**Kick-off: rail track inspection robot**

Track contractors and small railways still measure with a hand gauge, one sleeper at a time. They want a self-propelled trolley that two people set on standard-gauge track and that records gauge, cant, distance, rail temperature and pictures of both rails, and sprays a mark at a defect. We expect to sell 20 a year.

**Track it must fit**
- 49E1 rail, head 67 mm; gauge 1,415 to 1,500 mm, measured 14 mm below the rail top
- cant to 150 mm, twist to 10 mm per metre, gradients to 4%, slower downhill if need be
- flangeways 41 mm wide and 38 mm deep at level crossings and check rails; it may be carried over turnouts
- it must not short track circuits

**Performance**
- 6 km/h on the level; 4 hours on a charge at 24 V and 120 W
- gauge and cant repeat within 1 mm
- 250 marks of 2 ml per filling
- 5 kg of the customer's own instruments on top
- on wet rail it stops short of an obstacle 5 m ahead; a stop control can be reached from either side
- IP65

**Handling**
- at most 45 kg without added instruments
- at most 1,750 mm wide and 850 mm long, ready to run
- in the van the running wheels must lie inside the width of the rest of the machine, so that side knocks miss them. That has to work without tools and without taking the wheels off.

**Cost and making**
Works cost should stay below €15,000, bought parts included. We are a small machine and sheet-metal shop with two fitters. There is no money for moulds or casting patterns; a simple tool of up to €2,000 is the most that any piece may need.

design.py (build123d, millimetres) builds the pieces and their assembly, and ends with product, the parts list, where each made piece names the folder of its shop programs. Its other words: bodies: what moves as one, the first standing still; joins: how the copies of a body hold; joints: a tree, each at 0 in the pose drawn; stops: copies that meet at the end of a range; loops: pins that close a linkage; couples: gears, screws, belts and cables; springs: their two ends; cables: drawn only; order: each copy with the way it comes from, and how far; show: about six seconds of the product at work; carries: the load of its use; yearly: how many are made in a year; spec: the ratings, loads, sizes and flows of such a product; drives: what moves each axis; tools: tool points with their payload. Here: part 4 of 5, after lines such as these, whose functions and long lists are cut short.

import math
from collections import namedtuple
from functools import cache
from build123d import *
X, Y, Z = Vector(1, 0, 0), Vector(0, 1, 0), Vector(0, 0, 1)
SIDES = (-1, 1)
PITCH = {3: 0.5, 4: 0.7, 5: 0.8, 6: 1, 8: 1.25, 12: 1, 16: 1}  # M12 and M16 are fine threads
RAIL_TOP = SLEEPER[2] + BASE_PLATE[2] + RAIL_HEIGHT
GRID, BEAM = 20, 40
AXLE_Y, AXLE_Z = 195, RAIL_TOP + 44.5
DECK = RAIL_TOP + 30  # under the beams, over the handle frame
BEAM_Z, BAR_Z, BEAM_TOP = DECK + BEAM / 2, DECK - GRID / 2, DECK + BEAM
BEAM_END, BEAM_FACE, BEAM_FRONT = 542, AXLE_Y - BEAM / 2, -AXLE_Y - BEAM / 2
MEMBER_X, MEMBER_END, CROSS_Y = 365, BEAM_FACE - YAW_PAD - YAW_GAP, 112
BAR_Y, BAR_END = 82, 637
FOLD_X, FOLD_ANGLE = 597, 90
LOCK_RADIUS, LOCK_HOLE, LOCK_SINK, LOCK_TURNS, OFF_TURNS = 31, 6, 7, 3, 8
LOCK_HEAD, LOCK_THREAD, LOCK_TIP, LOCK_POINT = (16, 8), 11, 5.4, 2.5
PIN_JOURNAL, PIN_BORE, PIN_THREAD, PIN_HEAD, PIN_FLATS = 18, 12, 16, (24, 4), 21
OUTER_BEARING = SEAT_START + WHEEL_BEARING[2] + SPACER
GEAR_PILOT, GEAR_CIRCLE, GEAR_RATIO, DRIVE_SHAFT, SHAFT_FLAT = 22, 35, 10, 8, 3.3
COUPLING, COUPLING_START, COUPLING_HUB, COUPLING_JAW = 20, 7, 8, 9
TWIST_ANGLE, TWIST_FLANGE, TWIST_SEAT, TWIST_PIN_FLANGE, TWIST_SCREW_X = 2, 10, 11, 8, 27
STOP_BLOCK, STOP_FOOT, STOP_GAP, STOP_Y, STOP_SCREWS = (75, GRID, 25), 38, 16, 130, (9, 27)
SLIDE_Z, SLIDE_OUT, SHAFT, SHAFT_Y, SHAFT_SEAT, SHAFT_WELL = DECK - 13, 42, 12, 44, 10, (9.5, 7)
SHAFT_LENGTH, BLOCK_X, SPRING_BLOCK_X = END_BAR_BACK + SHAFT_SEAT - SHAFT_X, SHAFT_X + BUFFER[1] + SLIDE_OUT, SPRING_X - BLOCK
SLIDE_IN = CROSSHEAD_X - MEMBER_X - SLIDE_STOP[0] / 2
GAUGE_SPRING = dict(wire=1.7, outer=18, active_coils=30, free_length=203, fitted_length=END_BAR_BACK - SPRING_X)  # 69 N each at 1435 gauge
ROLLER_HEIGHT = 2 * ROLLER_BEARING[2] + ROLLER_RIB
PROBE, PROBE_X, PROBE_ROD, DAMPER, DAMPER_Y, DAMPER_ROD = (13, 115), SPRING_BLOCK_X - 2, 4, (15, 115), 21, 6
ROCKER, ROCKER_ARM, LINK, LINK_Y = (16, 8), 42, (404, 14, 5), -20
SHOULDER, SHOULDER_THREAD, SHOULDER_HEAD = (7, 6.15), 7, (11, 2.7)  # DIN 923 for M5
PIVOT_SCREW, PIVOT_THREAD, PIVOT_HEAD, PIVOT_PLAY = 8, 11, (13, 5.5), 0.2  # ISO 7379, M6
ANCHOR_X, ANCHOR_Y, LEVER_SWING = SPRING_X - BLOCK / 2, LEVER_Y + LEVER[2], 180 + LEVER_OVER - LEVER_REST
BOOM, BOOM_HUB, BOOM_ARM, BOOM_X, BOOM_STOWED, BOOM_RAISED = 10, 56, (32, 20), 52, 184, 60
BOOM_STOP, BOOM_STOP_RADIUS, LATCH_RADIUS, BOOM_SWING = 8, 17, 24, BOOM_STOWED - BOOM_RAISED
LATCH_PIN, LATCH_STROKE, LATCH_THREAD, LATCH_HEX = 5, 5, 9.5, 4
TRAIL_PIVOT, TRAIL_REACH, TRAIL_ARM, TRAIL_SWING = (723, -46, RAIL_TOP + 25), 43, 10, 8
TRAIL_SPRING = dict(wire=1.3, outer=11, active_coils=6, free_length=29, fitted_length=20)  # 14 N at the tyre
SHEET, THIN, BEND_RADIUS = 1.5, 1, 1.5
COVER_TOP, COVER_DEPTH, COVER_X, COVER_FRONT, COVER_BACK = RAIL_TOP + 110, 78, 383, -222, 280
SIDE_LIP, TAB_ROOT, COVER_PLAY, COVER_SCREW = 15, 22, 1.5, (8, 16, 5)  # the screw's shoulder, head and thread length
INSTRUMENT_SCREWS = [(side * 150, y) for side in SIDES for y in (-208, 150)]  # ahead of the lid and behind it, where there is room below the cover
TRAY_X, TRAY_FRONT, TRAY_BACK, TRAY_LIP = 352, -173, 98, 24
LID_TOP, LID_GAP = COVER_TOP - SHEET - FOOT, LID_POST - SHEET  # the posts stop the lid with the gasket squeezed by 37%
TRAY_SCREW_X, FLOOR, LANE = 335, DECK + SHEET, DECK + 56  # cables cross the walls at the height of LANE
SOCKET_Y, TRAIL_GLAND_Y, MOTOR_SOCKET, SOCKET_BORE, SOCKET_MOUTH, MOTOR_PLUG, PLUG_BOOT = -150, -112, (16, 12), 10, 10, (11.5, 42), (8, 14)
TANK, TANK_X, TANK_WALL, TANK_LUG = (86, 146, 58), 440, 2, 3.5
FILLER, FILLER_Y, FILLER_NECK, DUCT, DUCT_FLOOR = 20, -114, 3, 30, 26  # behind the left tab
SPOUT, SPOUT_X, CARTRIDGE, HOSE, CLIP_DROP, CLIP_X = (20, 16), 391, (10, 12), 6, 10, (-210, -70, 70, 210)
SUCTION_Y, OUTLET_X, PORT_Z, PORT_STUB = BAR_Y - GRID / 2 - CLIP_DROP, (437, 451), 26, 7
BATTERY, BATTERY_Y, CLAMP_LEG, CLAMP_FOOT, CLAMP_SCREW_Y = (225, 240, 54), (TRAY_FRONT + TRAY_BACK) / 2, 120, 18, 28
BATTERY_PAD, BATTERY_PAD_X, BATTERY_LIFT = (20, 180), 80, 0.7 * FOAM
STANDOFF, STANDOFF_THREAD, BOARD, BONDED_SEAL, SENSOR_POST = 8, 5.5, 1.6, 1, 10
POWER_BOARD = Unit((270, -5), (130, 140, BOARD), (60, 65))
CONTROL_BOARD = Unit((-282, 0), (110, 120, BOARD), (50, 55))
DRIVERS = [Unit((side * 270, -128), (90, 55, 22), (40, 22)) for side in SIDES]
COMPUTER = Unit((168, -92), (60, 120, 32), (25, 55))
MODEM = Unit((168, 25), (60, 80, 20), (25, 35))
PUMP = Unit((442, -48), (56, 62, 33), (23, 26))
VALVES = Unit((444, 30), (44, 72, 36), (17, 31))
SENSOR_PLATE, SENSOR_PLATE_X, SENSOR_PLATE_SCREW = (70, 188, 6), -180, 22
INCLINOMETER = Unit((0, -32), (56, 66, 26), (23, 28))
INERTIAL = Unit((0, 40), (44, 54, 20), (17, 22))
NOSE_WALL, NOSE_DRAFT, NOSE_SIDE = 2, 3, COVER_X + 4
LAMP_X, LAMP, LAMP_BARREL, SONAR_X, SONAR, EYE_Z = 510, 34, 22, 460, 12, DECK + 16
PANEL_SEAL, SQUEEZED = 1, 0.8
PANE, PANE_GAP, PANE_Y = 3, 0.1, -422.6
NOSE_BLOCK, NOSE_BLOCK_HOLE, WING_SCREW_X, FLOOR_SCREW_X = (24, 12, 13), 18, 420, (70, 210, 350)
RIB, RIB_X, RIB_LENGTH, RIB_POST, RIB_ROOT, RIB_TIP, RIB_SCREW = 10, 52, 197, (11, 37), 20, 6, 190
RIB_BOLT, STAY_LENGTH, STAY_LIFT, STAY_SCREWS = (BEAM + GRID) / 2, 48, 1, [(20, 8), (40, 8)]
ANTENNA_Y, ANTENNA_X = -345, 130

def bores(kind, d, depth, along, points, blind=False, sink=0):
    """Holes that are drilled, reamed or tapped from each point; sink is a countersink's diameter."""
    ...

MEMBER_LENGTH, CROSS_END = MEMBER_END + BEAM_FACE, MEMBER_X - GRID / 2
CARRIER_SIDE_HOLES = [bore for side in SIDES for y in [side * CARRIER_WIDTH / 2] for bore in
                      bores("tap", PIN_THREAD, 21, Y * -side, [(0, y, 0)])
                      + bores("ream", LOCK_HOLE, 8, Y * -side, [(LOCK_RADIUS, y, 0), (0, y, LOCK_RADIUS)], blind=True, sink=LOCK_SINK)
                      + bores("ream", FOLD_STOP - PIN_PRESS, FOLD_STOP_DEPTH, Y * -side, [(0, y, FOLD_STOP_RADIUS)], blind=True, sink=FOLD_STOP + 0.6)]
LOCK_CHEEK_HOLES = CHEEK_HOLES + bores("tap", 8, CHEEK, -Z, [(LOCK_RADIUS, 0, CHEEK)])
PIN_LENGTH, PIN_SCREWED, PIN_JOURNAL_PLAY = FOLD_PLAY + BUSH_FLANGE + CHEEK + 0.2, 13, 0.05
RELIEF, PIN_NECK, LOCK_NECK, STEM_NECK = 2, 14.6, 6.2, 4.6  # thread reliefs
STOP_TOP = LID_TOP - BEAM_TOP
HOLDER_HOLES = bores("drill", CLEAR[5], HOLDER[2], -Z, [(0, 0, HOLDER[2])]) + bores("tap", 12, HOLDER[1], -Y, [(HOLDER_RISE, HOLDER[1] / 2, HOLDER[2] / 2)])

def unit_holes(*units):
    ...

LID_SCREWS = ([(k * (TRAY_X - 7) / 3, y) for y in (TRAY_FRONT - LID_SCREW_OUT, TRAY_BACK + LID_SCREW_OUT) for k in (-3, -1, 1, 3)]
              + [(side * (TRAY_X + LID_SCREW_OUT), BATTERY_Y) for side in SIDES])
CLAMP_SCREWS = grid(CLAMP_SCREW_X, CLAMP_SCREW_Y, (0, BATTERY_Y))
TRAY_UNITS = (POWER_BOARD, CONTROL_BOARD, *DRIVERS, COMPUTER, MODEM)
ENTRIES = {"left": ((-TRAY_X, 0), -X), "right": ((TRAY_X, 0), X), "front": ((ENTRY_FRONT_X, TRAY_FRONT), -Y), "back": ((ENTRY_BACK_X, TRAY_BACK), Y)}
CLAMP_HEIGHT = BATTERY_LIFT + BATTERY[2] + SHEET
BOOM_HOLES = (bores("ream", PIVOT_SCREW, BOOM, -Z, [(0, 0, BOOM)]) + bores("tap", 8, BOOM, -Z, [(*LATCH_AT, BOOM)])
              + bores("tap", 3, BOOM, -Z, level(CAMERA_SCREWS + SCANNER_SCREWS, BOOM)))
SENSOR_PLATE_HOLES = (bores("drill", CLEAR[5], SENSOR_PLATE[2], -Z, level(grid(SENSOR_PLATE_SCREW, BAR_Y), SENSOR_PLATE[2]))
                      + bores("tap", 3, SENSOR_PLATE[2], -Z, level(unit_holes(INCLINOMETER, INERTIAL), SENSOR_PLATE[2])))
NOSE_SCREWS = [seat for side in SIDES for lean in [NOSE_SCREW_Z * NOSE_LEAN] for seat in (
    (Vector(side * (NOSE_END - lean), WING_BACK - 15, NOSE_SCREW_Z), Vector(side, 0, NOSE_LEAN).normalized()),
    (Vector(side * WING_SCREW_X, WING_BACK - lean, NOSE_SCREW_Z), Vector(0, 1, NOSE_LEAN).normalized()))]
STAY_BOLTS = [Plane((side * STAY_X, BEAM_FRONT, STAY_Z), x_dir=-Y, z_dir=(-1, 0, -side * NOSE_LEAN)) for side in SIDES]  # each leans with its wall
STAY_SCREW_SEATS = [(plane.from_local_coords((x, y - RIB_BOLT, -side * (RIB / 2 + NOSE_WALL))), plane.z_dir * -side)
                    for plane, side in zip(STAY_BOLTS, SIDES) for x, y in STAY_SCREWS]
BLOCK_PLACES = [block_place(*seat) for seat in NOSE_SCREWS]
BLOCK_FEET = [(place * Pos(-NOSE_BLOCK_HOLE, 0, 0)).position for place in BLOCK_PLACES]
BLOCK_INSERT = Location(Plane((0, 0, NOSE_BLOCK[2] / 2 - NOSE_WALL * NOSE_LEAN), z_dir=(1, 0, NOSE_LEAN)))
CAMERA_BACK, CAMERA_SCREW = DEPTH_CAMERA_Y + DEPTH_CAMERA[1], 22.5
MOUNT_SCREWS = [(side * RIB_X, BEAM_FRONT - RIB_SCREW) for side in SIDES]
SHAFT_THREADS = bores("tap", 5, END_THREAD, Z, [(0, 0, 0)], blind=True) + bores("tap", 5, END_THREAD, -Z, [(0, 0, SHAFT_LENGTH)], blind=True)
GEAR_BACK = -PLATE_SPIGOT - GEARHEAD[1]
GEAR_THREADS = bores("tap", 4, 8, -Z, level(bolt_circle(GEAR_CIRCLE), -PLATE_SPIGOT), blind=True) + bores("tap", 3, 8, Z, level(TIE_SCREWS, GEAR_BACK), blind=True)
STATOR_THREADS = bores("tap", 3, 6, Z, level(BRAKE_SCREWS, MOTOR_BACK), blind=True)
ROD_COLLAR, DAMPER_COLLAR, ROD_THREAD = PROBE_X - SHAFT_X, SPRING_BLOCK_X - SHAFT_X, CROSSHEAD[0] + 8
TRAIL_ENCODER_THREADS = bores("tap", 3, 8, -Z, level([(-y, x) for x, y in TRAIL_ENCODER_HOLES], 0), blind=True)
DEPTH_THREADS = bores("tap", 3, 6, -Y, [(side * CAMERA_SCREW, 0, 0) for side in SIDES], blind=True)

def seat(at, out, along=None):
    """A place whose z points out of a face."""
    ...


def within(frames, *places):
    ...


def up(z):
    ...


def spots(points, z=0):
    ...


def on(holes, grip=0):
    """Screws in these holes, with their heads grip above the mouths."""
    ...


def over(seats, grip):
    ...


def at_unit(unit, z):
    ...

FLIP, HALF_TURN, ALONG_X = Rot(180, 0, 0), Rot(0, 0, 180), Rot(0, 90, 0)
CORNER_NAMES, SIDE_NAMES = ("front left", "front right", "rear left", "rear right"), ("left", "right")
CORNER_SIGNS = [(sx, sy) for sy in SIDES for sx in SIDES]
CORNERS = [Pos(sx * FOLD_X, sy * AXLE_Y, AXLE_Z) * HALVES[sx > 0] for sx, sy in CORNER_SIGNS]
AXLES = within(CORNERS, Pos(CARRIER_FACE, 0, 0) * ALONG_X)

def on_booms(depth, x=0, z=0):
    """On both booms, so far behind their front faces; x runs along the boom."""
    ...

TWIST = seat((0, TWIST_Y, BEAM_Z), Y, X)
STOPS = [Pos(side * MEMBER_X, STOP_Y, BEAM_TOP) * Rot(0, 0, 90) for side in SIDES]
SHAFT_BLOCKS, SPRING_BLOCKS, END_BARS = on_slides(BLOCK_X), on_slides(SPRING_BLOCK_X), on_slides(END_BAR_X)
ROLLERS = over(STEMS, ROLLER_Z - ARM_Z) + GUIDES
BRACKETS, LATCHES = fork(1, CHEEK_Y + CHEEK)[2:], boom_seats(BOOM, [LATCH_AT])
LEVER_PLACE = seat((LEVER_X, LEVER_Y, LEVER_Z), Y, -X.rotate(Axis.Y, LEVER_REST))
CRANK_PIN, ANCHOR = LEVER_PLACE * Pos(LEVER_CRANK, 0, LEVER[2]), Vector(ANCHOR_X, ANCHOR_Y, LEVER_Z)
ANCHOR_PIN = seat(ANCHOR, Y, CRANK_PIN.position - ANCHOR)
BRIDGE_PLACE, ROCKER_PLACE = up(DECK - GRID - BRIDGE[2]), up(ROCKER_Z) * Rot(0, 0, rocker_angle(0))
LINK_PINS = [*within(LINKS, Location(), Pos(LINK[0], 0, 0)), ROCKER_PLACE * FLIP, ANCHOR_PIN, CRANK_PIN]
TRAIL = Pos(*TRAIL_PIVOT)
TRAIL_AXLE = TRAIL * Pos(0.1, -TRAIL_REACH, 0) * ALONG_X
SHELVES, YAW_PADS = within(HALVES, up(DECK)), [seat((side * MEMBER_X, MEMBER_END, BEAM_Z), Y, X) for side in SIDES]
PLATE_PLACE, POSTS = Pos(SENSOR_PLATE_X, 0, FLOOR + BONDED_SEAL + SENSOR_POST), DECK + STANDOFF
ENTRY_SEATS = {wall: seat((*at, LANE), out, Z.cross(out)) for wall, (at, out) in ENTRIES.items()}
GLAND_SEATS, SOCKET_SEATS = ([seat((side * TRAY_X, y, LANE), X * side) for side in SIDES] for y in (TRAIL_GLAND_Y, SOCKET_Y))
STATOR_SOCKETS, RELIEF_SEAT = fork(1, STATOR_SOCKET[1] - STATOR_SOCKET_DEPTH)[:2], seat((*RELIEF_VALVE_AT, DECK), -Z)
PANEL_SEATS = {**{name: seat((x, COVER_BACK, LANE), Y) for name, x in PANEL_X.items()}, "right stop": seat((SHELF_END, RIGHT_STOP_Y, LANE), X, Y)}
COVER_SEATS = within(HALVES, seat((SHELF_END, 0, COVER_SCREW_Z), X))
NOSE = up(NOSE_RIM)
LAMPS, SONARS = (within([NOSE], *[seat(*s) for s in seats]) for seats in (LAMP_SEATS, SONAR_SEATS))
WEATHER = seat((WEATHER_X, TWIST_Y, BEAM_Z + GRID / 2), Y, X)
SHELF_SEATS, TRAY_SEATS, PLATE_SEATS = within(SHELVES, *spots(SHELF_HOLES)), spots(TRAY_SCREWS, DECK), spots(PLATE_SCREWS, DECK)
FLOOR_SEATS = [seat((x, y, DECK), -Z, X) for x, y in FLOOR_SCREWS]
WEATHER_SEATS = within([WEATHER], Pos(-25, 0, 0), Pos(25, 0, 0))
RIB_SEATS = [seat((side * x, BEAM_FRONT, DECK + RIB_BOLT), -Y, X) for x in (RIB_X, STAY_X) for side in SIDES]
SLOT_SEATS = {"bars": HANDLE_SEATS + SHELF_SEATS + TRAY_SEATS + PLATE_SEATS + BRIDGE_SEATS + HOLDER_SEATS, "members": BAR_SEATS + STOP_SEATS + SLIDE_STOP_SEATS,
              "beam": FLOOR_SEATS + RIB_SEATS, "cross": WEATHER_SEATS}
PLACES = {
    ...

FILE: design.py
    "Lid": [up(LID_TOP) * Rot(0, 180, 0)],
    "Lid screw": spots(LID_SCREWS, LID_TOP),
    "Cover foot": within(spots([(x, y) for x in (-300, 0, 300) for y in (TRAY_FRONT, TRAY_BACK)], LID_TOP) + within(STOPS, Pos(AXLE_Y - STOP_Y, 0, STOP_TOP)), FLIP),
    "Standoff": spots(unit_holes(*TRAY_UNITS, PUMP, VALVES), DECK),
    "Clamp stud": spots(CLAMP_SCREWS, DECK),
    "Clinch nut": within(COVER_SEATS, up(-SHEET) * FLIP),
    "Left cable entry": [ENTRY_SEATS["left"]],
    "Right cable entry": [ENTRY_SEATS["right"]],
    "Front cable entry": [ENTRY_SEATS["front"]],
    "Back cable entry": [ENTRY_SEATS["back"]],
    "Breather": over(GLAND_SEATS[:1], SQUEEZED),
    "Cable gland": over(GLAND_SEATS[1:], SQUEEZED),
    "Gland seal": over(GLAND_SEATS, SQUEEZED),
    "Relief valve": over([RELIEF_SEAT], SQUEEZED),
    "Gland nut": within(GLAND_SEATS, up(-SHEET) * FLIP),
    **dict.fromkeys(("Motor socket", "Socket seal"), over(SOCKET_SEATS, SQUEEZED)),
    "Motor plug": over(SOCKET_SEATS, SQUEEZED) + STATOR_SOCKETS,
    "Socket nut": within(SOCKET_SEATS, up(-SHEET) * FLIP),
    "Battery pad": [Pos(side * BATTERY_PAD_X, BATTERY_Y, FLOOR) for side in SIDES],
    "Battery": [Pos(0, BATTERY_Y, FLOOR + BATTERY_LIFT)],
    "Battery clamp": [Pos(0, BATTERY_Y, FLOOR + CLAMP_HEIGHT) * FLIP],
    "Clamp nut": spots(CLAMP_SCREWS, FLOOR + SHEET),
    "Power board": [at_unit(POWER_BOARD, POSTS)],
    "Controller board": [at_unit(CONTROL_BOARD, POSTS)],
    "Motor driver": [at_unit(unit, POSTS) for unit in DRIVERS],
    "Computer": [at_unit(COMPUTER, POSTS)],
    "Modem": [at_unit(MODEM, POSTS)],
    "Board screw": spots(unit_holes(POWER_BOARD, CONTROL_BOARD), POSTS + BOARD),
    "Module screw": spots(unit_holes(*DRIVERS, COMPUTER, MODEM, PUMP, VALVES), POSTS + 2) + within([PLATE_PLACE], *on(SENSOR_PLATE_HOLES[4:], 2)),
    "Sensor post": over(PLATE_SEATS, SHEET + BONDED_SEAL),
    "Sensor plate": [PLATE_PLACE],
    "Sensor plate screw": within([PLATE_PLACE], *on(SENSOR_PLATE_HOLES[:4])),
    "Inclinometer": [PLATE_PLACE * at_unit(INCLINOMETER, SENSOR_PLATE[2])],
    "Inertial unit": [PLATE_PLACE * at_unit(INERTIAL, SENSOR_PLATE[2])],

    "Weather sensor": [WEATHER],
    "Weather sensor screw": over(WEATHER_SEATS, 3),

    "Shelf": SHELVES,
    "Shelf washer": over(SHELF_SEATS[4:], SHEET),
    "Shelf screw": over(SHELF_SEATS[4:], SHEET + 1),
    "Tank": [SHELVES[0] * up(SHEET)],
    "Tank screw": over(SHELF_SEATS[:4], SHEET + TANK_LUG),
    "Tank plug": [SHELVES[0] * Pos(TANK_X, FILLER_Y, SHEET + TANK[2] + FILLER_NECK)],
    "Tank cartridge": [HALF_TURN * Pos(SPOUT_X, SUCTION_Y, BAR_Z) * ALONG_X],
    "Hose clip": [seat((x, y, z), out, X) for y, z, out in ((GRID / 2 - BAR_Y, BAR_Z, Y), (CROSS_Y, DECK, -Z)) for x in CLIP_X],
    "Pump": [at_unit(PUMP, POSTS)],
    "Valves": [at_unit(VALVES, POSTS)],

    "Cover": [up(COVER_TOP) * Rot(0, 180, 0)],
    "Cover screw": COVER_SEATS,
    "Instrument nut": within(spots(INSTRUMENT_SCREWS, COVER_TOP - SHEET), FLIP),
    "Instrument screw": spots(INSTRUMENT_SCREWS, COVER_TOP),
    "Stop button": over([PANEL_SEATS["left stop"], PANEL_SEATS["right stop"]], SQUEEZED),
    "Main switch": over([PANEL_SEATS["main switch"]], SQUEEZED),
    "Charge socket": over([PANEL_SEATS["charge socket"]], SQUEEZED),
    "Panel seal": over([*PANEL_SEATS.values(), RELIEF_SEAT], SQUEEZED),
    "Barrel nut": within([*PANEL_SEATS.values(), RELIEF_SEAT], up(-SHEET) * FLIP) + within(LAMPS, up(-NOSE_WALL - 0.15) * FLIP),

    "Nose": [NOSE],
    "Window pane": [seat((0, PANE_Y, EYE_Z), -Y, X)],
    "Nose rib": [seat((side * RIB_X + RIB / 2, BEAM_FRONT, DECK), -X, -Y) for side in SIDES],
    "Nose stay": [NOSE * plane.location * Pos(0, -RIB_BOLT, -RIB / 2) for plane in STAY_BOLTS],
    "Rib screw": over(RIB_SEATS, RIB_POST[0]),
    "Nose floor": [up(DECK - THIN)],
    "Floor screw": over(FLOOR_SEATS, THIN),
    "Nose block": BLOCK_PLACES,
    "Camera mount": [Pos(0, CAMERA_BACK, DECK)],
    "Insert": within(BLOCK_PLACES, BLOCK_INSERT, Pos(-NOSE_BLOCK_HOLE, 0, 0) * FLIP) + within(spots(MOUNT_SCREWS, DECK + RIB_TIP), FLIP),
    "Nose screw": within([NOSE], *[seat(*s) for s in NOSE_SCREWS + STAY_SCREW_SEATS]),
    "Nose block screw": within(spots([(p.X, p.Y) for p in BLOCK_FEET], DECK - THIN), FLIP),
    "Mount screw": within(spots(MOUNT_SCREWS, DECK - THIN), FLIP),
    "Depth camera": [Pos(0, CAMERA_BACK, EYE_Z)],
    "Depth camera screw": within([Pos(0, CAMERA_BACK, EYE_Z)], *on(DEPTH_THREADS, 4)),
    "Lamp": over(LAMPS, SQUEEZED),
    "Lamp seal": over(LAMPS, SQUEEZED),
    "Obstacle sensor": over(SONARS, SQUEEZED),
    "Sensor seal": over(SONARS, SQUEEZED),
    "Obstacle sensor nut": within(SONARS, up(-NOSE_WALL) * FLIP),
    "Satellite antenna": [Pos(0, ANTENNA_Y, DECK)],
    "Radio antenna": [Pos(side * ANTENNA_X, ANTENNA_Y, DECK) for side in SIDES],
}


# ---------------------------------------------------------------- the product

def made(material, finish, **more):
    return {"material": material, "finish": finish, **more}


def bought(name, material, finish, grams, *threads, **more):
    return {"bought": name, "material": material, "finish": finish, "grams": grams, **({"threads": list(threads)} if threads else {}), **more}


def thread(male, d, start, end, pitch=None):
    return {"male": male, "d": d, "pitch": pitch or PITCH[d], "from": [0, 0, start], "to": [0, 0, end]}


def screw(size):
    if not size.startswith("ISO7380-2"):
        return {"bought": size, "finish": "stainless steel"}
    length = int(size.split("x")[1])
    return bought(f"flanged button head screw {size}", "stainless steel 304", "stainless steel", 1.4 + 0.125 * length, thread(True, 5, 0, -length))


def tapped(holes):
    return [{"male": False, "d": bore.d, "pitch": PITCH[bore.d], "from": list(bore.at), "to": list(bore.at + bore.along * bore.depth)} for bore in holes if bore.kind == "tap"]


ALLOY, PROFILE, SHEET_ALLOY, STAINLESS = "aluminium 6061-T6", "aluminium 6063-T6", "aluminium 5052-H32", "stainless steel 303"
GREY, BLUE, BLACK = "#b4b4b2 paint", "#0a8cf5 paint", "black plastic"
MOTOR_UNIT, GEAR_UNIT = "brushless motor 24 V 70 W, 3600 rpm, 43 mm, with radial socket", "planetary gearbox 42 mm, 10:1, 3 Nm"
ENTRY_PLATES = [f"{wall.capitalize()} cable entry" for wall in ENTRIES]
BRAKE_UNIT = "spring-applied brake 24 V 6 W, 0.1 Nm"  # 26 N at the tread, which doesn't lock the wheel on dry rail
DAMPER_UNIT = "hydraulic damper 15 mm, 60 mm stroke, 270 N at 40 mm/s in compression, free in extension"
PROBE_UNIT = "sealed linear potentiometer 13 mm, 75 mm stroke, 5 kOhm, 3.3 V, IP67"
ENCODER_UNIT = "incremental encoder 30 mm, 3600 lines, 5 V, open collector, with M8 plug outlet, IP67"
LATCH_UNIT, SEAL_UNIT = "mini indexing plunger M8, pin 5", "bonded seal M5"

SCREWS = {
    "Beam screw": "ISO7380-2 M5x50", "Member screw": "ISO7380-2 M5x30", "Bar screw": "ISO7380-2 M5x25", "End bar screw": "ISO4762 M5x12",
    "Handle screw": "ISO4762 M5x12", "Saddle screw": "ISO10642 M5x20", "Cheek screw": "ISO7380 M5x16", "Pad screw": "ISO10642 M4x10",
    "Hub screw": "ISO4762 M4x20", "Cap screw": "ISO7380 M3x12", "Disc screw": "ISO7380 M4x25", "Wheel screw": "ISO4762 M5x16",
    "Gearhead screw": "ISO10642 M4x12", "Brake screw": "ISO4762 M3x20", "Coupling screw": "ISO4026 M4x6", "Twist end screw": "ISO4762 M6x16",
    "Twist housing screw": "ISO7380-2 M5x30", "Twist pin screw": "ISO7380-2 M5x50", "Twist stop screw": "ISO4762 M5x30", "Block screw": "ISO7380-2 M5x30",
    "Arm screw": "ISO7380 M5x30", "Roller screw": "ISO7380 M4x8", "Probe screw": "ISO4026 M4x6", "Hanger screw": "ISO7380 M5x20",
    "Bracket screw": "ISO10642 M5x20", "Camera screw": "ISO4762 M3x35", "Scanner screw": "ISO4762 M3x45", "Encoder screw": "ISO7380 M3x16",
    "Distance wheel screw": "ISO4026 M4x6", "Tray screw": "ISO7380 M5x8", "Board screw": "ISO7380 M3x6", "Module screw": "ISO4762 M3x6",
    "Sensor plate screw": "ISO4762 M5x12", "Weather sensor screw": "ISO4762 M5x8", "Shelf screw": "ISO7380 M5x8", "Tank screw": "ISO7380 M5x10",
    "Bridge screw": "ISO10642 M5x10", "Floor screw": "ISO7380 M5x6", "Nose screw": "ISO7380 M4x8", "Mount screw": "ISO7380 M4x14",
    "Depth camera screw": "ISO4762 M3x8", "Nose block screw": "ISO7380 M4x8", "Rib screw": "ISO4762 M5x16", "Yaw pad screw": "ISO10642 M5x16",
    "Instrument screw": "ISO7380 M4x6", "Lid screw": "ISO7380 M4x6", "Crosshead screw": "ISO10642 M5x20", "Holder screw": "ISO7380 M5x25", "Motor screw": "ISO4762 M3x30",
}

MADE = {
    **dict.fromkeys(("Front beam", "Rear beam", "Side member", "Cross member", "Handle bar"), made(PROFILE, "aluminium")),
    **dict.fromkeys(("Saddle", "Stop cheek"), made(ALLOY, "#8c8c8c paint")),
    "Carrier": made(ALLOY, GREY, threads=tapped(CARRIER_SIDE_HOLES)),
    "Lock cheek": made(ALLOY, "#8c8c8c paint", threads=tapped(LOCK_CHEEK_HOLES)),
    "Camera boom": made(ALLOY, "aluminium", threads=tapped(BOOM_HOLES)),
    "Sensor holder": made(ALLOY, "aluminium", threads=tapped(HOLDER_HOLES)),
    "Wheel": made(ALLOY, "#8e8e8e aluminium"),
    **dict.fromkeys(("Hub", "Motor plate", "Bearing cap", "Bearing spacer", "Twist housing", "Twist stop", "Shaft block", "Spring block", "Crosshead",
                     "End bar", "Slide arm", "Hanger", "Distance wheel", "Sensor plate", "Nose rib", "Nose stay", "Sensor bracket", "Rocker", "Link", "Rocker bridge",
                     "Draw lever", "Draw link"), made(ALLOY, "aluminium")),
    "Pivot pin": made(STAINLESS, "stainless steel", threads=[thread(True, PIN_THREAD, -PIN_SCREWED, -RELIEF)]),
    "Lock screw": made(STAINLESS, "stainless steel", threads=[thread(True, 8, -LOCK_THREAD, -RELIEF)]),
    **dict.fromkeys(("Axle", "Axle sleeve", "Twist pin", "Twist sleeve", "Twist washer", "Roller stem"), made(STAINLESS, "stainless steel")),
    **dict.fromkeys(("Gauge spring", "Trail spring"), made("stainless steel 304", "stainless steel")),
    "Insulating disc": made("phenolic laminate", "#6b4226 plastic"),
    **dict.fromkeys(("Tongue pad", "Yaw pad", "Foot"), made("acetal (POM)", BLACK)),
    "Gauge roller": made("acetal (POM)", "#bdbdbd plastic"),
    "Slide buffer": made("rubber EPDM", "black rubber"),
    **dict.fromkeys(("Gasket", "Battery pad"), made("foam", "black rubber")),
    **dict.fromkeys(("Cover", "Tray"), made(SHEET_ALLOY, BLUE)),
    **dict.fromkeys(("Lid", "Shelf", "Battery clamp", "Nose floor"), made(SHEET_ALLOY, "aluminium")),
    "Nose": made("ABS", GREY),
    "Window pane": made("acrylic", "clear"),
    **dict.fromkeys(("Trail bracket", "Trail arm", "Nose block", "Camera mount"), made("PA12", "#4a4a4a plastic")),
    "Tank": made("PA12", "white plastic"),
    **dict.fromkeys(("Power board", "Controller board"), made("FR4", "green plastic")),
}

BOUGHT = {
    "Sleeper": {"bought": "display sleeper 2040 x 260 x 105", "material": "pine", "finish": "white paint", "prop": True},
    "Rail": {"bought": "rail 49E1, 1.8 m", "material": "steel", "finish": "#77787a paint", "prop": True},
    "Rail fastening": {"bought": "ribbed base plate with two tension clamps (rail clips) and bolts", "material": "steel", "finish": "#8a8a8a paint", "prop": True},
    **{name: screw(size) for name, size in SCREWS.items()},
    "Slot nut": bought("slot nut M5 for slot 6", "steel", "zinc steel", 2, thread(False, 5, -0.8, -5)),
    "Crush sleeve": bought("spacer sleeve 5.3 x 9 x 40", "aluminium", "aluminium", 4.5),
    "Handle": bought("bridge handle, 94 mm centres", "PA6-GF30", BLACK, 45),
    "Fold bush": bought("flanged polymer plain bearing 18 x 20 x 9", "PA6", "#3a3a3a plastic", 1),
    "Cable liner": bought("slit grommet 8 x 12 x 7", "rubber EPDM", "black rubber", 0.7),
    "Pin plug": bought("blanking plug for a 12 mm hole", "rubber EPDM", "black rubber", 1.3),
    "Hub plug": bought("blanking plug for a 7.5 mm hole", "rubber EPDM", "black rubber", 0.5),
    "Wheel plug": bought("sealing plug for a 10 mm hole", "rubber EPDM", "black rubber", 1),
    **dict.fromkeys(("Fold stop pin", "Boom stop pin"), {"bought": "ISO2338 8x20"}),
    "Cheek dowel": {"bought": "ISO2338 4x16"},
    "Drive dowel": {"bought": "ISO2338 4x10"},
    "Trail stop pin": bought("grooved pin ISO 8740 4 x 20", "stainless steel 304", "stainless steel", 2),
    **{f"{use} bearing {ring} ring": {"bought": f"BEARING {size}"} for use, size in (("Wheel", 6002), ("Twist", 6804), ("Roller", 688)) for ring in ("inner", "outer")},
    "Lip seal": bought("radial shaft seal 20 x 28 x 4", "rubber NBR", "black rubber", 2),
    "Circlip": bought("circlip DIN 471 15 x 1", "spring steel", "blackened steel", 1, flexible=True),
    "Gearhead": bought(GEAR_UNIT, "steel", "steel", 210, *tapped(GEAR_THREADS)),
    "Gearhead output": bought(GEAR_UNIT, "steel", "steel", 90),
    "Sun pinion": bought(GEAR_UNIT, "steel", "steel", 3),
    "Motor stator": bought(MOTOR_UNIT, "steel", "blackened steel", 130, *tapped(STATOR_THREADS)),
    "Motor rotor": bought(MOTOR_UNIT, "steel", "steel", 65),
    "Motor brake": bought(BRAKE_UNIT, "steel", "zinc steel", 90),
    "Brake disc": bought(BRAKE_UNIT, "steel", "steel", 8),
    "Motor encoder": bought("absolute magnetic encoder 5 V, 12 bit", "PBT-GF30", BLACK, 8),
    "Coupling hub": bought("jaw coupling hub, 20 mm, bore 8", "aluminium", "aluminium", 7, *tapped(bores("tap", 4, 6, -X, [(COUPLING / 2, 0, COUPLING_HUB / 2)]))),
    "Coupling spider": bought("jaw coupling spider, 20 mm, 98 Shore A, 5 Nm", "TPU", "red plastic", 2),
    **dict.fromkeys(("Twist buffer", "Cover foot"), {"bought": "FOOT 10x3"}),
    "Slide shaft": bought("hardened and ground linear shaft 12 h6 x 275, both ends tapped M5", "stainless steel 420", "chrome", 236, *tapped(SHAFT_THREADS)),
    "Ball bush": bought("linear ball bearing LM12UU, sealed", "steel", "steel", 42),
    "Slide damper": bought(DAMPER_UNIT, "steel", "blackened steel", 75, thread(True, 5, 0, -10)),
    "Slide damper rod": bought(DAMPER_UNIT, "steel", "chrome", 25, thread(True, 5, DAMPER_COLLAR, DAMPER_COLLAR + ROD_THREAD)),
    "Damper nut": {"bought": "ISO7040 M5"},
    "Slide stop": bought("rubber buffer 15 x 10 with M5 stud", "rubber EPDM", "black rubber", 4, thread(True, 5, 0, -5)),
    "Link screw": bought("shoulder screw DIN 923 M5 x 6", "stainless steel 304", "stainless steel", 5, thread(True, 5, 0, -SHOULDER_THREAD)),
    "Link washer": bought("thrust washer 7 x 14 x 0.5", "PA6", "white plastic", 0.07),
    "Lever washer": bought("thrust washer 8 x 14 x 1", "PA6", "white plastic", 0.1),
    "Trail bracket screw": bought("knurled thumb screw DIN 653 M5 x 25", "stainless steel 304", "stainless steel", 13, thread(True, 5, 0, -25)),
    "Cover screw": bought("knurled thumb screw M4 x 5, shoulder 8 x 3, head 16", "stainless steel 304", "stainless steel", 7, thread(True, 4, 0, -COVER_SCREW[2])),
    "Stem nut": {"bought": "ISO7040 M6"},
    **dict.fromkeys(("Probe nut", "Clamp nut"), {"bought": "ISO10511 M4"}),
    "Latch": bought(LATCH_UNIT, "stainless steel 304", "stainless steel", 6, thread(True, 8, 0, -LATCH_THREAD)),
    "Latch pin": bought(LATCH_UNIT, "stainless steel 304", BLACK, 6),
    "Roller shim": bought("spacer ring 8 x 10 x 2", "steel", "steel", 0.4),
    "Shelf washer": {"bought": "ISO7089 M5"},
    "Roller washer": {"bought": "ISO7089 M4"},
    "Gauge probe": bought(PROBE_UNIT, "aluminium", "aluminium", 40),
    "Gauge probe rod": bought(PROBE_UNIT, "stainless steel 304", "stainless steel", 11, thread(True, PROBE_ROD, ROD_COLLAR, ROD_COLLAR + ROD_THREAD)),
    "Rail thermometer": bought("infrared temperature sensor M12 x 1, 10:1 optics, 12 V 0.1 W, IP65", "stainless steel 304", "stainless steel", 25, thread(True, 12, 0, -16)),
    "Spray nozzle": bought("10 degree jet nozzle M12 x 1 with push-in port for 6 mm tube", "stainless steel 316", "stainless steel", 22, thread(True, 12, 0, -14)),
    "Rail camera": bought("global shutter USB camera 5 V 2 W with lens and ring light, IP67", "aluminium", "black paint", 70),
    "Profile scanner": bought("USB laser profile sensor 5 V 2.5 W, IP67", "aluminium", "black paint", 130),
    **{name: bought(f"shoulder screw ISO 7379 8 x {length}, M6", "stainless steel 304", "stainless steel", 8 + 0.4 * length, thread(True, 6, 0, -PIVOT_THREAD))
       for name, length in (("Trail pivot screw", 10), ("Boom pivot screw", 10), ("Guide screw", 20), ("Lever screw", 25))},
    "Distance encoder": bought(ENCODER_UNIT, "aluminium", "black paint", 45, *tapped(TRAIL_ENCODER_THREADS)),
    "Distance encoder shaft": bought(ENCODER_UNIT, "stainless steel 304", "stainless steel", 15),
    "Distance tyre": {"bought": "ORING 42x4", "material": "rubber NBR"},
    "Standoff": bought("blind self-clinching standoff M3 x 8", "steel", "zinc steel", 0.6, thread(False, 3, STANDOFF, STANDOFF - STANDOFF_THREAD)),
    "Lid post": {"bought": "STANDOFF M4x4"},
    "Clamp stud": {"bought": "STUD M4x10"},
    "Bonded seal ring": bought(SEAL_UNIT, "stainless steel 304", "stainless steel", 0.3),
    "Bonded seal lip": bought(SEAL_UNIT, "rubber NBR", "black rubber", 0.04),
    "Sensor post": bought("hexagon spacer M5 x 10, male and female", "stainless steel 304", "stainless steel", 7, thread(True, 5, 0, -8), thread(False, 5, SENSOR_POST, 2)),
    **dict.fromkeys(("Clinch nut", "Instrument nut"), {"bought": "CLINCH M4"}),
    "Pivot insert": {"bought": "INSERT M6x12"},
    "Insert": {"bought": "INSERT M4x6"},
    **dict.fromkeys(ENTRY_PLATES, bought("split cable entry grommet for eight plugged cables, IP65", "rubber EPDM", "black rubber", 14)),
    "Cable gland": {"bought": "GLAND M12"},
    "Breather": bought("membrane breather vent M12 x 1.5, 1.6 l/min at 70 mbar, IP67", "PA6", "grey plastic", 2, thread(True, 12, 0, -9, 1.5)),
    "Relief valve": bought("enclosure pressure relief valve M22 x 1, opens at 50 mbar, IP67", "PA6-GF30", BLACK, 8, thread(True, 22, 0, -9, 1)),
    "Gland nut": bought("gland lock nut M12 x 1.5", "PA6", "grey plastic", 1, thread(False, 12, 0, 5, 1.5)),
    "Motor socket": bought("keyed hybrid panel socket M16 x 1, 3 x 10 A and 7 signal poles, IP67", "PA6", BLACK, 6, thread(True, MOTOR_SOCKET[0], 0, -MOTOR_SOCKET[1])),
    "Motor plug": bought("keyed overmoulded hybrid plug 11.5 mm, 3 x 10 A and 7 signal poles, IP67", "TPU", "black rubber", 7),
    "Socket seal": bought("flat sealing washer 16 x 20 x 1", "rubber EPDM", "black rubber", 0.15),
    "Socket nut": bought("panel nut M16 x 1", "PA6", BLACK, 0.6, thread(False, MOTOR_SOCKET[0], 0, 4)),
    "Battery": bought("LiFePO4 battery pack 25.6 V 20 Ah with protection board and thermistor", "ABS", BLACK, 4300),
    "Motor driver": bought("brushless servo driver 24 V 8 A with CAN and safe-torque-off input", "aluminium", "black paint", 130),
    "Computer": bought("fanless Linux computer 24 V 8 W with solid-state disk and USB hub", "aluminium", "#3c3c3c paint", 260),
    "Modem": bought("USB modem 5 V 2 W: mobile network, radio handset link and satellite receiver", "aluminium", "aluminium", 90),
    "Inclinometer": bought("two-axis inclinometer, 15 degrees, CAN, 12 V 0.5 W", "aluminium", "black paint", 120),
    "Inertial unit": bought("inertial measuring unit, CAN, 12 V 0.5 W", "aluminium", "#d9731a paint", 50),
    "Weather sensor": bought("air temperature, humidity and pressure sensor, 3.3 V, IP65", "ASA", "white plastic", 18),
    "Tank plug": bought("vented bung 20 mm", "rubber EPDM", "black rubber", 6),
    "Tank cartridge": bought("barbed push-in cartridge with O-ring, for 6 mm tube", "brass", "brass", 3),
    "Hose clip": bought("hose clip for slot 6, 6 mm", "PA6", BLACK, 1.3),
    "Pump": bought("diaphragm pump 24 V 6 W, 0.6 l/min, push-in ports, IP65", "PP", BLACK, 140),
    "Valves": bought("twin solenoid valve 24 V 2 x 2 W, normally closed, push-in ports, IP65", "PP", "grey plastic", 130),
    "Stop button": bought("emergency stop switch 22 mm, mushroom head, normally closed, 24 V 2 A, potted lead, IP67 front and rear", "PA6", "red plastic", 35, thread(True, 22, 0, -12, 1)),
    "Main switch": bought("main switch 22 mm, rotary, 32 V 25 A, potted lead, IP67 front and rear", "PA6", BLACK, 35, thread(True, 22, 0, -12, 1)),
    "Charge socket": bought("charging socket 22 mm with cap, 30 V 20 A, potted lead, IP67 front and rear", "PA6", BLACK, 25, thread(True, 22, 0, -12, 1)),
    "Panel seal": bought("flat sealing washer 22 x 29 x 1", "rubber EPDM", "black rubber", 0.4),
    "Barrel nut": bought("panel nut M22 x 1", "PA6", BLACK, 1, thread(False, 22, 0, 4, 1)),
    "Depth camera": bought("USB stereo depth camera 90 x 25 x 25, 6 m range, 5 V 2 W, IP65", "aluminium", "aluminium", 72, *tapped(DEPTH_THREADS)),
    "Lamp": bought("LED lamp 24 V 1.5 W, white, 22 mm barrel, IP67", "PC", "white plastic", 14, thread(True, LAMP_BARREL, 0, -12, 1)),
    "Obstacle sensor": bought("ultrasonic distance sensor M12 x 1, 12 V 0.3 W, IP67", "PBT-GF30", "#3a3a3a plastic", 5, thread(True, SONAR, 0, -16)),
    "Lamp seal": bought("flat sealing washer 22 x 32 x 1", "rubber EPDM", "black rubber", 0.5),
    **dict.fromkeys(("Sensor seal", "Gland seal"), bought("flat sealing washer 12 x 15 x 1", "rubber EPDM", "black rubber", 0.1)),
    "Obstacle sensor nut": bought("panel nut M12 x 1", "PA6", BLACK, 0.4, thread(False, SONAR, 0, 3)),
    "Satellite antenna": bought("satellite patch antenna, self-adhesive, IP67", "ABS", BLACK, 45),
    "Radio antenna": bought("flat radio antenna, self-adhesive, IP67", "ABS", BLACK, 12),
}
PIECES = {**{name: {"folder": name.lower().replace(" ", "_"), **piece} for name, piece in MADE.items()}, **BOUGHT}


def every(*pieces):
    return [f"{piece}-{k + 1}" for piece in pieces for k in range(len(PLACES[piece]))]


def share(k, of, *pieces):
    """The k-th of equal shares of each piece's copies: those of one corner or one side."""
    return [copy for piece in pieces for each in [len(PLACES[piece]) // of] for copy in every(piece)[k * each:(k + 1) * each]]


def place_of(copy):
    piece, number = copy.rsplit("-", 1)
    return PLACES[piece][int(number) - 1]


def vector(v):
    return [round(c, 4) + 0 for c in v]


def origin(place):
    return vector(place.position)


def pairs(first, second, how):
    """Joins each copy of the first list to its share of the second."""
    return [[copy, second[k * len(second) // len(first)], how] for k, copy in enumerate(first)]


FOLD_LOCKS = every("Lock screw")
FORK = ("Saddle", "Saddle screw", "Cheek dowel", "Lock cheek", "Stop cheek", "Cheek screw", "Fold bush")
BODIES = {"track": every("Sleeper", "Rail fastening", "Rail"),
          "rear beam": every("Rear beam", "Twist pin", "Twist bearing inner ring", "Twist sleeve", "Twist washer", "Twist end screw", "Twist pin screw")
          + share(1, 2, "Crush sleeve", *FORK) + every("Sensor bracket", "Bracket screw", "Boom stop pin", "Boom pivot screw"),
          "rocker": every("Rocker") + every("Link screw")[:5:2] + every("Link washer")[:5:2],
          "draw lever": every("Draw lever", "Lever screw", "Lever washer") + ["Link screw-7", "Link washer-7"],
          "draw link": every("Draw link"),
          "trail arm": every("Trail arm", "Distance encoder", "Encoder screw"),
          "distance wheel": every("Distance encoder shaft", "Distance wheel", "Distance tyre", "Distance wheel screw")}
RUN, OFF_TRACK = (-600, 1400), {"run": 1400}
UNSCREWED = LOCK_TURNS * 360
JOINTS = [
    {"name": "run", "type": "slide", "on": "track", "moves": "frame", "at": [0, 0, RAIL_TOP], "axis": [0, -1, 0], "range": RUN, "lifts_off": True, "comes_out": True},
    {"name": "twist", "type": "hinge", "on": "frame", "moves": "rear beam", "at": origin(TWIST), "axis": [0, 1, 0], "range": [-TWIST_ANGLE, TWIST_ANGLE],
     "after": OFF_TRACK, "holds_by": "load"},
    {"name": "trail arm", "type": "hinge", "on": "right gauge", "moves": "trail arm", "at": origin(TRAIL), "axis": [1, 0, 0], "range": [-TRAIL_SWING, TRAIL_SWING],
     "after": OFF_TRACK, "holds_by": "load"},
    {"name": "distance wheel", "type": "hinge", "on": "trail arm", "moves": "distance wheel", "at": origin(TRAIL_AXLE * up(-10)), "axis": [1, 0, 0]},
    {"name": "rocker", "type": "hinge", "on": "frame", "moves": "rocker", "at": origin(ROCKER_PLACE), "axis": [0, 0, 1]},
    {"name": "draw lever", "type": "hinge", "on": "right gauge", "moves": "draw lever", "at": origin(LEVER_PLACE), "axis": [0, 1, 0], "range": [0, LEVER_SWING],
     "after": {**OFF_TRACK, "right gauge": -SLIDE_IN}, "holds_by": "hand"},
    {"name": "draw link", "type": "hinge", "on": "frame", "moves": "draw link", "at": origin(ANCHOR_PIN), "axis": [0, 1, 0]},
]
STOPPED = [{"joint": "twist", "at": side * -TWIST_ANGLE, "between": ["Rear beam-1", buffer]} for side, buffer in zip(SIDES, every("Twist buffer"))]
STOPPED += [{"joint": "trail arm", "at": side * TRAIL_SWING, "between": ["Trail arm-1", "Trail stop pin-1"]} for side in SIDES]
STOPPED += [{"joint": "draw lever", "at": at, "between": ["Draw lever-1", "End bar-2"]} for at in (0, LEVER_SWING)]
SPRINGS = [{"copy": "Trail spring-1", "from": ["trail arm", origin(PLACES["Trail spring"][0])],
            "to": ["right gauge", origin(PLACES["Trail spring"][0] * up(TRAIL_SPRING["fitted_length"]))]}]
LOOPS = [{"between": ["draw link", "draw lever"], "type": "slot", "at": origin(CRANK_PIN), "axis": [0, 1, 0], "along": vector(ANCHOR_PIN.x_axis.direction)}]
COUPLES, DRIVES = [], []

for k, (name, (sx, sy)) in enumerate(zip(CORNER_NAMES, CORNER_SIGNS)):
    beam, host, n = ("frame", "Front beam-1", k + 1) if sy < 0 else ("rear beam", "Rear beam-1", k + 1)
    BODIES[f"{name} carrier"] = share(k, 4, "Carrier", "Tongue pad", "Pad screw", "Pivot pin", "Fold stop pin", "Motor plate", "Hub", "Hub plug", "Hub screw",
                                      "Wheel bearing outer ring", "Lip seal") + share(k, 5, "Bearing spacer", "Bearing cap", "Cap screw")
    BODIES[f"{name} carrier"] += [f"Pin plug-{n}"] + [f"Pin plug-{n + 2}"] * (sy > 0)
    BODIES[f"{name} wheel"] = share(k, 4, "Wheel", "Wheel screw", "Wheel plug", "Insulating disc", "Disc screw", "Axle", "Axle sleeve", "Circlip", "Drive dowel",
                                    "Wheel bearing inner ring")
    BODIES[f"{name} lock"] = [FOLD_LOCKS[k]]
    JOINTS += [
        {"name": f"{name} lock", "type": "screw", "on": beam, "moves": f"{name} lock", "at": origin(place_of(FOLD_LOCKS[k])), "axis": [0, -1, 0],
         "pitch": PITCH[8], "range": [0, OFF_TURNS * 360], "comes_out": True},
        {"name": f"{name} fold", "type": "hinge", "on": beam, "moves": f"{name} carrier", "at": origin(CORNERS[k]), "axis": [0, sx, 0], "range": [0, FOLD_ANGLE],
         "after": {**OFF_TRACK, f"{name} lock": UNSCREWED}, "holds_by": [FOLD_LOCKS[k], f"Carrier-{n}"]},
        {"name": f"{name} wheel", "type": "hinge", "on": f"{name} carrier", "moves": f"{name} wheel", "at": origin(AXLES[k] * up(OUTER_BEARING)), "axis": [1, 0, 0]}]
    STOPPED += [{"joint": f"{name} fold", "at": 0, "between": [f"Tongue pad-{n}", host]},
                {"joint": f"{name} fold", "at": FOLD_ANGLE, "between": [f"Fold stop pin-{n}", f"Stop cheek-{n}"]}]
    if sy < 0:
        BODIES[f"{name} carrier"] += share(k, 2, "Gearhead", "Motor stator", "Motor brake", "Motor encoder", "Motor screw", "Brake screw", "Gearhead screw", "Cable liner")
        BODIES[f"{name} carrier"] += [f"Motor plug-{n + 2}"]
        BODIES[f"{name} wheel"] += share(k, 2, "Gearhead output", "Coupling hub", "Coupling spider", "Coupling screw")
        BODIES[f"{name} rotor"] = share(k, 2, "Motor rotor", "Sun pinion", "Brake disc")
        JOINTS.append({"name": f"{name} rotor", "type": "hinge", "on": f"{name} carrier", "moves": f"{name} rotor", "at": origin(AXLES[k] * up(GEAR_BACK)), "axis": [1, 0, 0]})
        COUPLES.append({"follows": f"{name} rotor", "drive": f"{name} wheel", "ratio": GEAR_RATIO, "between": [f"Sun pinion-{n}", f"Gearhead output-{n}"], "unit": True})
        # 70 W at 3600 rpm is 0.186 N m; times 10 at 85% gives 1.55 N m, and 360 rpm on the 89 mm tread is 6 km/h.
        DRIVES.append({"joint": f"{name} wheel", "by": [f"Motor stator-{n}", f"Motor rotor-{n}"], "rated": 1.5, "peak": 3, "speed": 2160, "brake": True})

SIDE_ROLLERS = [{f"{name} roller": k, f"{name} guide roller 1": 2 * k + 2, f"{name} guide roller 2": 2 * k + 3} for k, name in enumerate(SIDE_NAMES)]
RIDERS = [every("Slide damper rod", "Damper nut"), every("Trail bracket", "Trail bracket screw", "Pivot insert", "Trail pivot screw", "Trail stop pin", "Trail spring")]

for k, (name, side) in enumerate(zip(SIDE_NAMES, SIDES)):
    slide, boom, latch, n = f"{name} gauge", f"{name} boom", f"{name} latch", k + 1
    BODIES[slide] = share(k, 2, "Slide shaft", "Slide buffer", "Crosshead", "Crosshead screw", "End bar", "End bar screw", "Slide arm", "Arm screw", "Roller stem",
                          "Stem nut", "Roller washer", "Roller screw", "Hanger", "Hanger screw", "Foot", "Guide screw", "Gauge probe rod", "Probe nut")
    BODIES[slide] += [f"Link screw-{2 * n}", f"Link washer-{2 * n}", *share(k + 3, 5, "Roller shim"), *RIDERS[k]]
    BODIES[f"{name} link"] = [f"Link-{n}"]
    BODIES[boom] = share(k, 2, "Camera boom", "Latch", "Rail camera", "Camera screw", "Profile scanner", "Scanner screw")
    BODIES[latch] = [f"Latch pin-{n}"]
    JOINTS += [
        {"name": slide, "type": "slide", "on": "frame", "moves": slide, "at": origin(SPRING_BLOCKS[k]), "axis": [side, 0, 0], "range": [-SLIDE_IN, SLIDE_OUT],
         "after": {**OFF_TRACK, "draw lever": 0}, "holds_by": "load"},
        {"name": f"{name} link", "type": "hinge", "on": "rocker", "moves": f"{name} link", "at": origin(LINK_PINS[2 * k]), "axis": [0, 0, 1]},
        {"name": boom, "type": "hinge", "on": "rear beam", "moves": boom, "at": origin(on_booms(BOOM / 2)[k]), "axis": [0, side, 0], "range": [0, BOOM_SWING],
         "after": {latch: LATCH_STROKE}, "holds_by": [f"Latch pin-{n}", f"Sensor bracket-{n}"]},
        {"name": latch, "type": "slide", "on": boom, "moves": latch, "at": origin(LATCHES[k]), "axis": [0, 1, 0], "range": [0, LATCH_STROKE],
         "holds_by": [f"Latch-{n}", f"Latch pin-{n}"]}]
    for roller, copy in SIDE_ROLLERS[k].items():
        BODIES[slide] += [*share(copy, 6, "Roller bearing inner ring"), f"Roller shim-{copy + 1}"]
        BODIES[roller] = share(copy, 6, "Gauge roller", "Roller bearing outer ring")
        JOINTS.append({"name": roller, "type": "hinge", "on": slide, "moves": roller, "at": origin(ROLLERS[copy] * up(ROLLER_HEIGHT / 2)), "axis": [0, 0, 1]})
    LOOPS.append({"between": [f"{name} link", slide], "at": origin(LINK_PINS[2 * k + 1]), "axis": [0, 0, 1]})
    STOPPED += [{"joint": slide, "at": -SLIDE_IN, "between": [f"Crosshead-{n}", f"Slide stop-{n}"]},
                {"joint": slide, "at": SLIDE_OUT, "between": [f"Slide buffer-{2 * n}", f"Shaft block-{n}"]},
                *[{"joint": boom, "at": at, "between": [f"Camera boom-{n}", f"Boom stop pin-{n}"]} for at in (0, BOOM_SWING)]]
    SPRINGS += [{"copy": copy, "from": ["frame", origin(place_of(copy))], "to": [slide, origin(place_of(copy) * up(GAUGE_SPRING["fitted_length"]))]}
                for copy in share(k, 2, "Gauge spring")]

ELSEWHERE = {copy for copies in BODIES.values() for copy in copies}
BODIES["frame"] = [copy for copy in every(*PLACES) if copy not in ELSEWHERE]

JOINS = [
    # The fastenings are screwed to the sleepers and clamp the rails
    *pairs(every("Rail fastening"), every("Sleeper"), "rests"),
    *[[f"Rail-{k % 2 + 1}", copy, "rests"] for k, copy in enumerate(every("Rail fastening"))],
    *pairs(every("Fold bush")[::2], every("Lock cheek"), "press"), *pairs(every("Fold bush")[1::2], every("Stop cheek"), "press"),
    *pairs(every("Fold stop pin"), every("Carrier"), "press"), *pairs(every("Cable liner"), every("Pivot pin")[1:4:2], "press"),
    *pairs(every("Cheek dowel"), every("Saddle"), "press"), *pairs(every("Hub plug"), every("Hub"), "press"),
    *pairs(every("Wheel plug"), every("Wheel"), "press"), *pairs(every("Motor plug"), every("Motor socket", "Motor stator"), "press"),
    *pairs(every("Pin plug"), every("Pivot pin")[::2] + every("Pivot pin")[5::2], "press"),
    *pairs(every("Wheel bearing inner ring") + every("Drive dowel"), every("Axle") * 2, "press"),
    *pairs(every("Circlip"), every("Axle"), "snap"),
    *pairs(every("Lip seal"), every("Bearing cap")[:4], "press"),
    # The brake's disc floats on a pressed hub, and the coupling's jaws push into their spider
    *pairs(every("Sun pinion", "Brake disc"), every("Motor rotor") * 2, "press"),
    *pairs(every("Coupling hub"), every("Coupling spider"), "press"),
    *pairs(every("Twist buffer"), every("Twist stop"), "glue"), *pairs(every("Cover foot"), ["Lid-1"] * 6 + every("Twist stop"), "glue"),
    *pairs(every("Ball bush"), ["Shaft block-1", "Spring block-1", "Shaft block-2", "Spring block-2"], "glue"),
    *pairs(every("Boom stop pin"), every("Sensor bracket"), "press"),
    *pairs(every("Slide buffer"), every("Slide shaft"), "press"),
    *pairs(every("Roller bearing outer ring"), every("Gauge roller"), "press"),
    *pairs(every("Tank plug", "Tank cartridge"), ["Tank-1"], "press"), ["Trail stop pin-1", "Trail bracket-1", "press"],
    *pairs(every("Hose clip"), ["Handle bar-1", "Cross member-1"], "clamp"),
    # Standoffs, posts, studs and nuts are clinched into the sheet, the entries hold by a lip, and the inserts are set hot
    *pairs(every("Standoff")[:-8] + every("Lid post", "Clamp stud", *ENTRY_PLATES), ["Tray-1"], "press"),
    *pairs(every("Standoff")[-8:], ["Shelf-2"], "press"), *pairs(every("Clinch nut"), every("Shelf"), "press"),
    *pairs(every("Instrument nut"), ["Cover-1"], "press"),
    *pairs(every("Insert"), every("Nose block", "Camera mount"), "press"), ["Pivot insert-1", "Trail bracket-1", "press"],
    *pairs(every("Gasket", "Battery pad"), ["Tray-1"], "glue"), *pairs(every("Camera mount", "Window pane"), ["Nose-1"], "glue"),
    *pairs(every("Satellite antenna", "Radio antenna"), ["Nose floor-1"], "glue"),
]


# ---------------------------------------------------------------- order of assembly

def first(copy):
    return [{"put": [copy]}]


def put(copies, way, travel):
    return [{"put": [copies] if isinstance(copies, str) else copies, "from": vector(way), "travel": travel}]

def fit(copies, travel=40, sign=1):
    """Puts copies along their own axes, one step for each direction."""
    ways = {}
    for copy in [copies] if isinstance(copies, str) else copies:
        ways.setdefault(tuple(vector(place_of(copy).z_axis.direction * sign)), []).append(copy)
    return [step for way, some in ways.items() for step in put(some, way, travel)]


def group(name, steps, way, travel):
    return [{"group": name, "steps": steps}, *put(f"@{name}", way, travel)]


def slot_nuts(host, way, travel, pick=lambda at: True, clips=()):
    """The nuts and hose clips of one profile are slid in from its end."""
    return put([copy for copy in every("Slot nut") if any(place_of(copy) is s for s in SLOT_SEATS[host]) and pick(place_of(copy).position)] + list(clips), way, travel)


def rings(use, number):
    return [f"{use} bearing inner ring-{number}", f"{use} bearing outer ring-{number}"]


def corner_steps(k):
    n, name, out = k + 1, CORNER_NAMES[k], X * CORNER_SIGNS[k][0]
    hub = [*first(f"Hub-{n}"), *fit(rings("Wheel", 2 * n - 1)), *fit([f"Bearing spacer-{n}", f"Axle sleeve-{n}"]), *fit(rings("Wheel", 2 * n)),
           *group(f"{name} cap", [*first(f"Bearing cap-{n}"), *fit(f"Lip seal-{n}", 10)], out, 10), *fit(share(k, 5, "Cap screw")),
           *group(f"{name} axle", [*first(f"Axle-{n}"), *fit(share(k, 4, "Drive dowel"), 10)], out, 60), *fit(f"Circlip-{n}", 40, -1)]
    plate = fit(f"Motor plate-{n}", 10)
    if k < 2:
        hub += [*put(f"Coupling hub-{2 * n}", -out, 40), *fit(f"Coupling screw-{2 * n}", 20)]
        gearmotor = [{"put": share(k, 2, "Motor stator", "Motor rotor")}, *fit(share(k, 2, "Gearhead", "Gearhead output", "Sun pinion"), 20), *fit(share(k, 2, "Motor screw"), 35),
                     *fit(share(k, 2, "Motor brake", "Brake disc"), 25, -1), *fit(f"Motor encoder-{n}", 10, -1), *fit(share(k, 2, "Brake screw"), 25)]
        plate = group(f"{name} drive", [*gearmotor, *fit(f"Motor plate-{n}", 25), *fit(share(k, 2, "Gearhead screw")), *fit(f"Coupling hub-{2 * n - 1}", 12),
                                        *fit(f"Coupling screw-{2 * n - 1}", 12), *fit(f"Coupling spider-{n}", 12)], out, 100)
    hub += fit(f"Hub plug-{n}", 12)
    corner = [*first(f"Carrier-{n}"), *put(f"Tongue pad-{n}", -Z, 10), *fit(share(k, 4, "Pad screw"), 15), *plate,
              *group(f"{name} hub", hub, out, 30), *fit(share(k, 4, "Hub screw"), 70),
              *group(f"{name} wheel and disc", [*first(f"Wheel-{n}"), *put(f"Insulating disc-{n}", -out, 90), *fit(share(k, 4, "Disc screw"), 85)], out, 75),
              *fit(f"Wheel screw-{n}"), *fit(f"Wheel plug-{n}", 12)]
    return [*put(f"Saddle-{n}", out, 35), *fit(share(k, 4, "Saddle screw"), 25), *fit(share(k, 4, "Cheek dowel"), 10),
            *group(f"{name} lock cheek", [*first(f"Lock cheek-{n}"), *put(f"Fold bush-{2 * n - 1}", Y, 12)], -Y, 10),
            *group(f"{name} stop cheek", [*first(f"Stop cheek-{n}"), *put(f"Fold bush-{2 * n}", -Y, 12)], Y, 10), *fit(share(k, 4, "Cheek screw"), 18),
            *group(f"{name} corner", corner, Z, 90), *fit(share(k, 4, "Pivot pin"), 25), *fit(f"Fold stop pin-{n}", 20), *fit(FOLD_LOCKS[k], 15)]


def roller_group(roller, copy, travel):
    n = copy + 1
    return group(f"{roller} and bearings", [*first(f"Gauge roller-{n}"), *put(rings("Roller", 2 * n - 1), -Z, 15), *fit(f"Roller shim-{n}", 15), *fit(rings("Roller", 2 * n), 15)],
                 -Z, travel)


def slide_steps(k):
    n, name, out, bushes = k + 1, SIDE_NAMES[k], X * SIDES[k], share(k, 2, "Ball bush")
    measuring, *guides = SIDE_ROLLERS[k].items()
    stem = [*first(f"Roller stem-{n}"), *roller_group(*measuring, 16), *fit(f"Roller washer-{n}", 5), *fit(f"Roller screw-{n}", 12)]
    yoke = [*first(f"End bar-{n}"), *put(f"Slide arm-{n}", out, 30), *fit(share(k, 2, "Arm screw"), 35), *group(f"{name} stem", stem, -Z, 20), *fit(f"Stem nut-{n}", 12),
            *put(share(k, 2, "Hanger"), out, 10), *fit(share(k, 2, "Hanger screw"), 25), *fit(share(k + 3, 5, "Roller shim"), 5, -1),
            *[step for guide in guides for step in roller_group(*guide, 10)], *fit(share(k, 2, "Foot"), 10, -1), *fit(share(k, 2, "Guide screw"), 40),
            *put(share(k, 2, "Slide shaft"), -out, 15), *fit(share(k, 2, "End bar screw"), 25), *put(share(k, 2, "Gauge spring"), -out, SHAFT_LENGTH)]
    damper = [] if k else fit(every("Slide damper", "Slide damper rod"), 125)
    return [*group(f"{name} shaft block", [*first(f"Shaft block-{n}"), *put(bushes[:2], out, 20)], -Z, 30),
            *group(f"{name} spring block", [*first(f"Spring block-{n}"), *put(bushes[2:], -out, 20)], -Z, 40), *fit(share(k, 2, "Block screw"), 35),
            *fit(share(k, 2, "Gauge probe", "Gauge probe rod"), 125), *fit(f"Probe screw-{n}", 12), *damper,
            *group(f"{name} end bar", yoke, out, 200), *put(share(k, 2, "Slide buffer"), -out, 8), *put(f"Crosshead-{n}", -out, 22),
            *fit(share(k, 2, "Crosshead screw"), 25), *fit([f"Probe nut-{n}", *every("Damper nut")[k:]], 10), *fit(f"Slide stop-{n}", 8)]


def boom_steps(k):
    n, name = k + 1, SIDE_NAMES[k]
    boom = [*first(f"Camera boom-{n}"), *fit(share(k, 2, "Latch", "Latch pin"), 18), *put(share(k, 2, "Rail camera", "Profile scanner"), Y, 10),
            *fit(share(k, 2, "Camera screw", "Scanner screw"), 50)]
    return [*group(f"{name} bracket", [*first(f"Sensor bracket-{n}"), *fit(f"Boom stop pin-{n}", 15)], Y, 10), *fit(share(k, 2, "Bracket screw"), 25),
            *group(f"{name} boom and sensors", boom, Y, 15), *fit(f"Boom pivot screw-{n}", 25)]


def bar_steps(k):
    return [*first(f"Handle bar-{k + 1}"), *slot_nuts("bars", X, 2 * BAR_END, lambda at: at.Y * SIDES[k] > 0, () if k else share(0, 2, "Hose clip"))]


def member_steps(k):
    return [*first(f"Side member-{k + 1}"), *slot_nuts("members", Y, MEMBER_LENGTH, lambda at: at.X * SIDES[k] > 0),
            *fit(f"Yaw pad-{k + 1}", 10), *fit(share(k, 2, "Yaw pad screw"), 20)]


TWIST_STEPS = [*first("Twist housing-1"), *fit(rings("Twist", 1)), *fit(["Bearing spacer-5", "Twist sleeve-1"]), *fit(rings("Twist", 2)), *fit("Bearing cap-5", 10),
               *fit(share(4, 5, "Cap screw")), *fit("Twist pin-1"), *fit("Twist washer-1", 15), *fit("Twist end screw-1", 30)]
CENTRING_STEPS = [*group("rocker and bridge", [*first("Rocker-1"), *fit("Link washer-5", 5), *put("Rocker bridge-1", -Z, 5), *fit("Link screw-5", 16)], -Z, 20),
                  *fit(every("Bridge screw"), 12), *fit(every("Link washer")[:4], 8),
                  *[{"put": [link], "path": [vector(X * -side * LINK[0] / 2), vector(Z * 60)]} for link, side in zip(every("Link"), SIDES)],
                  *fit(every("Link screw")[:4], 16)]
LEVER_STEPS = [*put("Lever washer-1", Y, 5), *fit("Draw lever-1", 8), *fit("Lever screw-1", 40),
               *fit("Link washer-6", 5), *fit("Draw link-1", 8), *fit("Link screw-6", 16), *put("Link washer-7", Z, 20), *fit("Link screw-7", 16)]
TRAIL_STEPS = [*first("Trail bracket-1"), *fit(every("Trail stop pin", "Pivot insert"), 14),
               *group("trail arm and wheel", [*first("Trail arm-1"), *fit(every("Distance encoder", "Distance encoder shaft"), 40, -1), *fit(every("Encoder screw"), 20),
                                              *group("wheel and tyre", [*first("Distance wheel-1"), *fit("Distance tyre-1", 10)], X, 25),
                                              *fit("Distance wheel screw-1", 10)], X, 15),
               *fit("Trail pivot screw-1", 25), *put("Trail spring-1", Z, 15)]
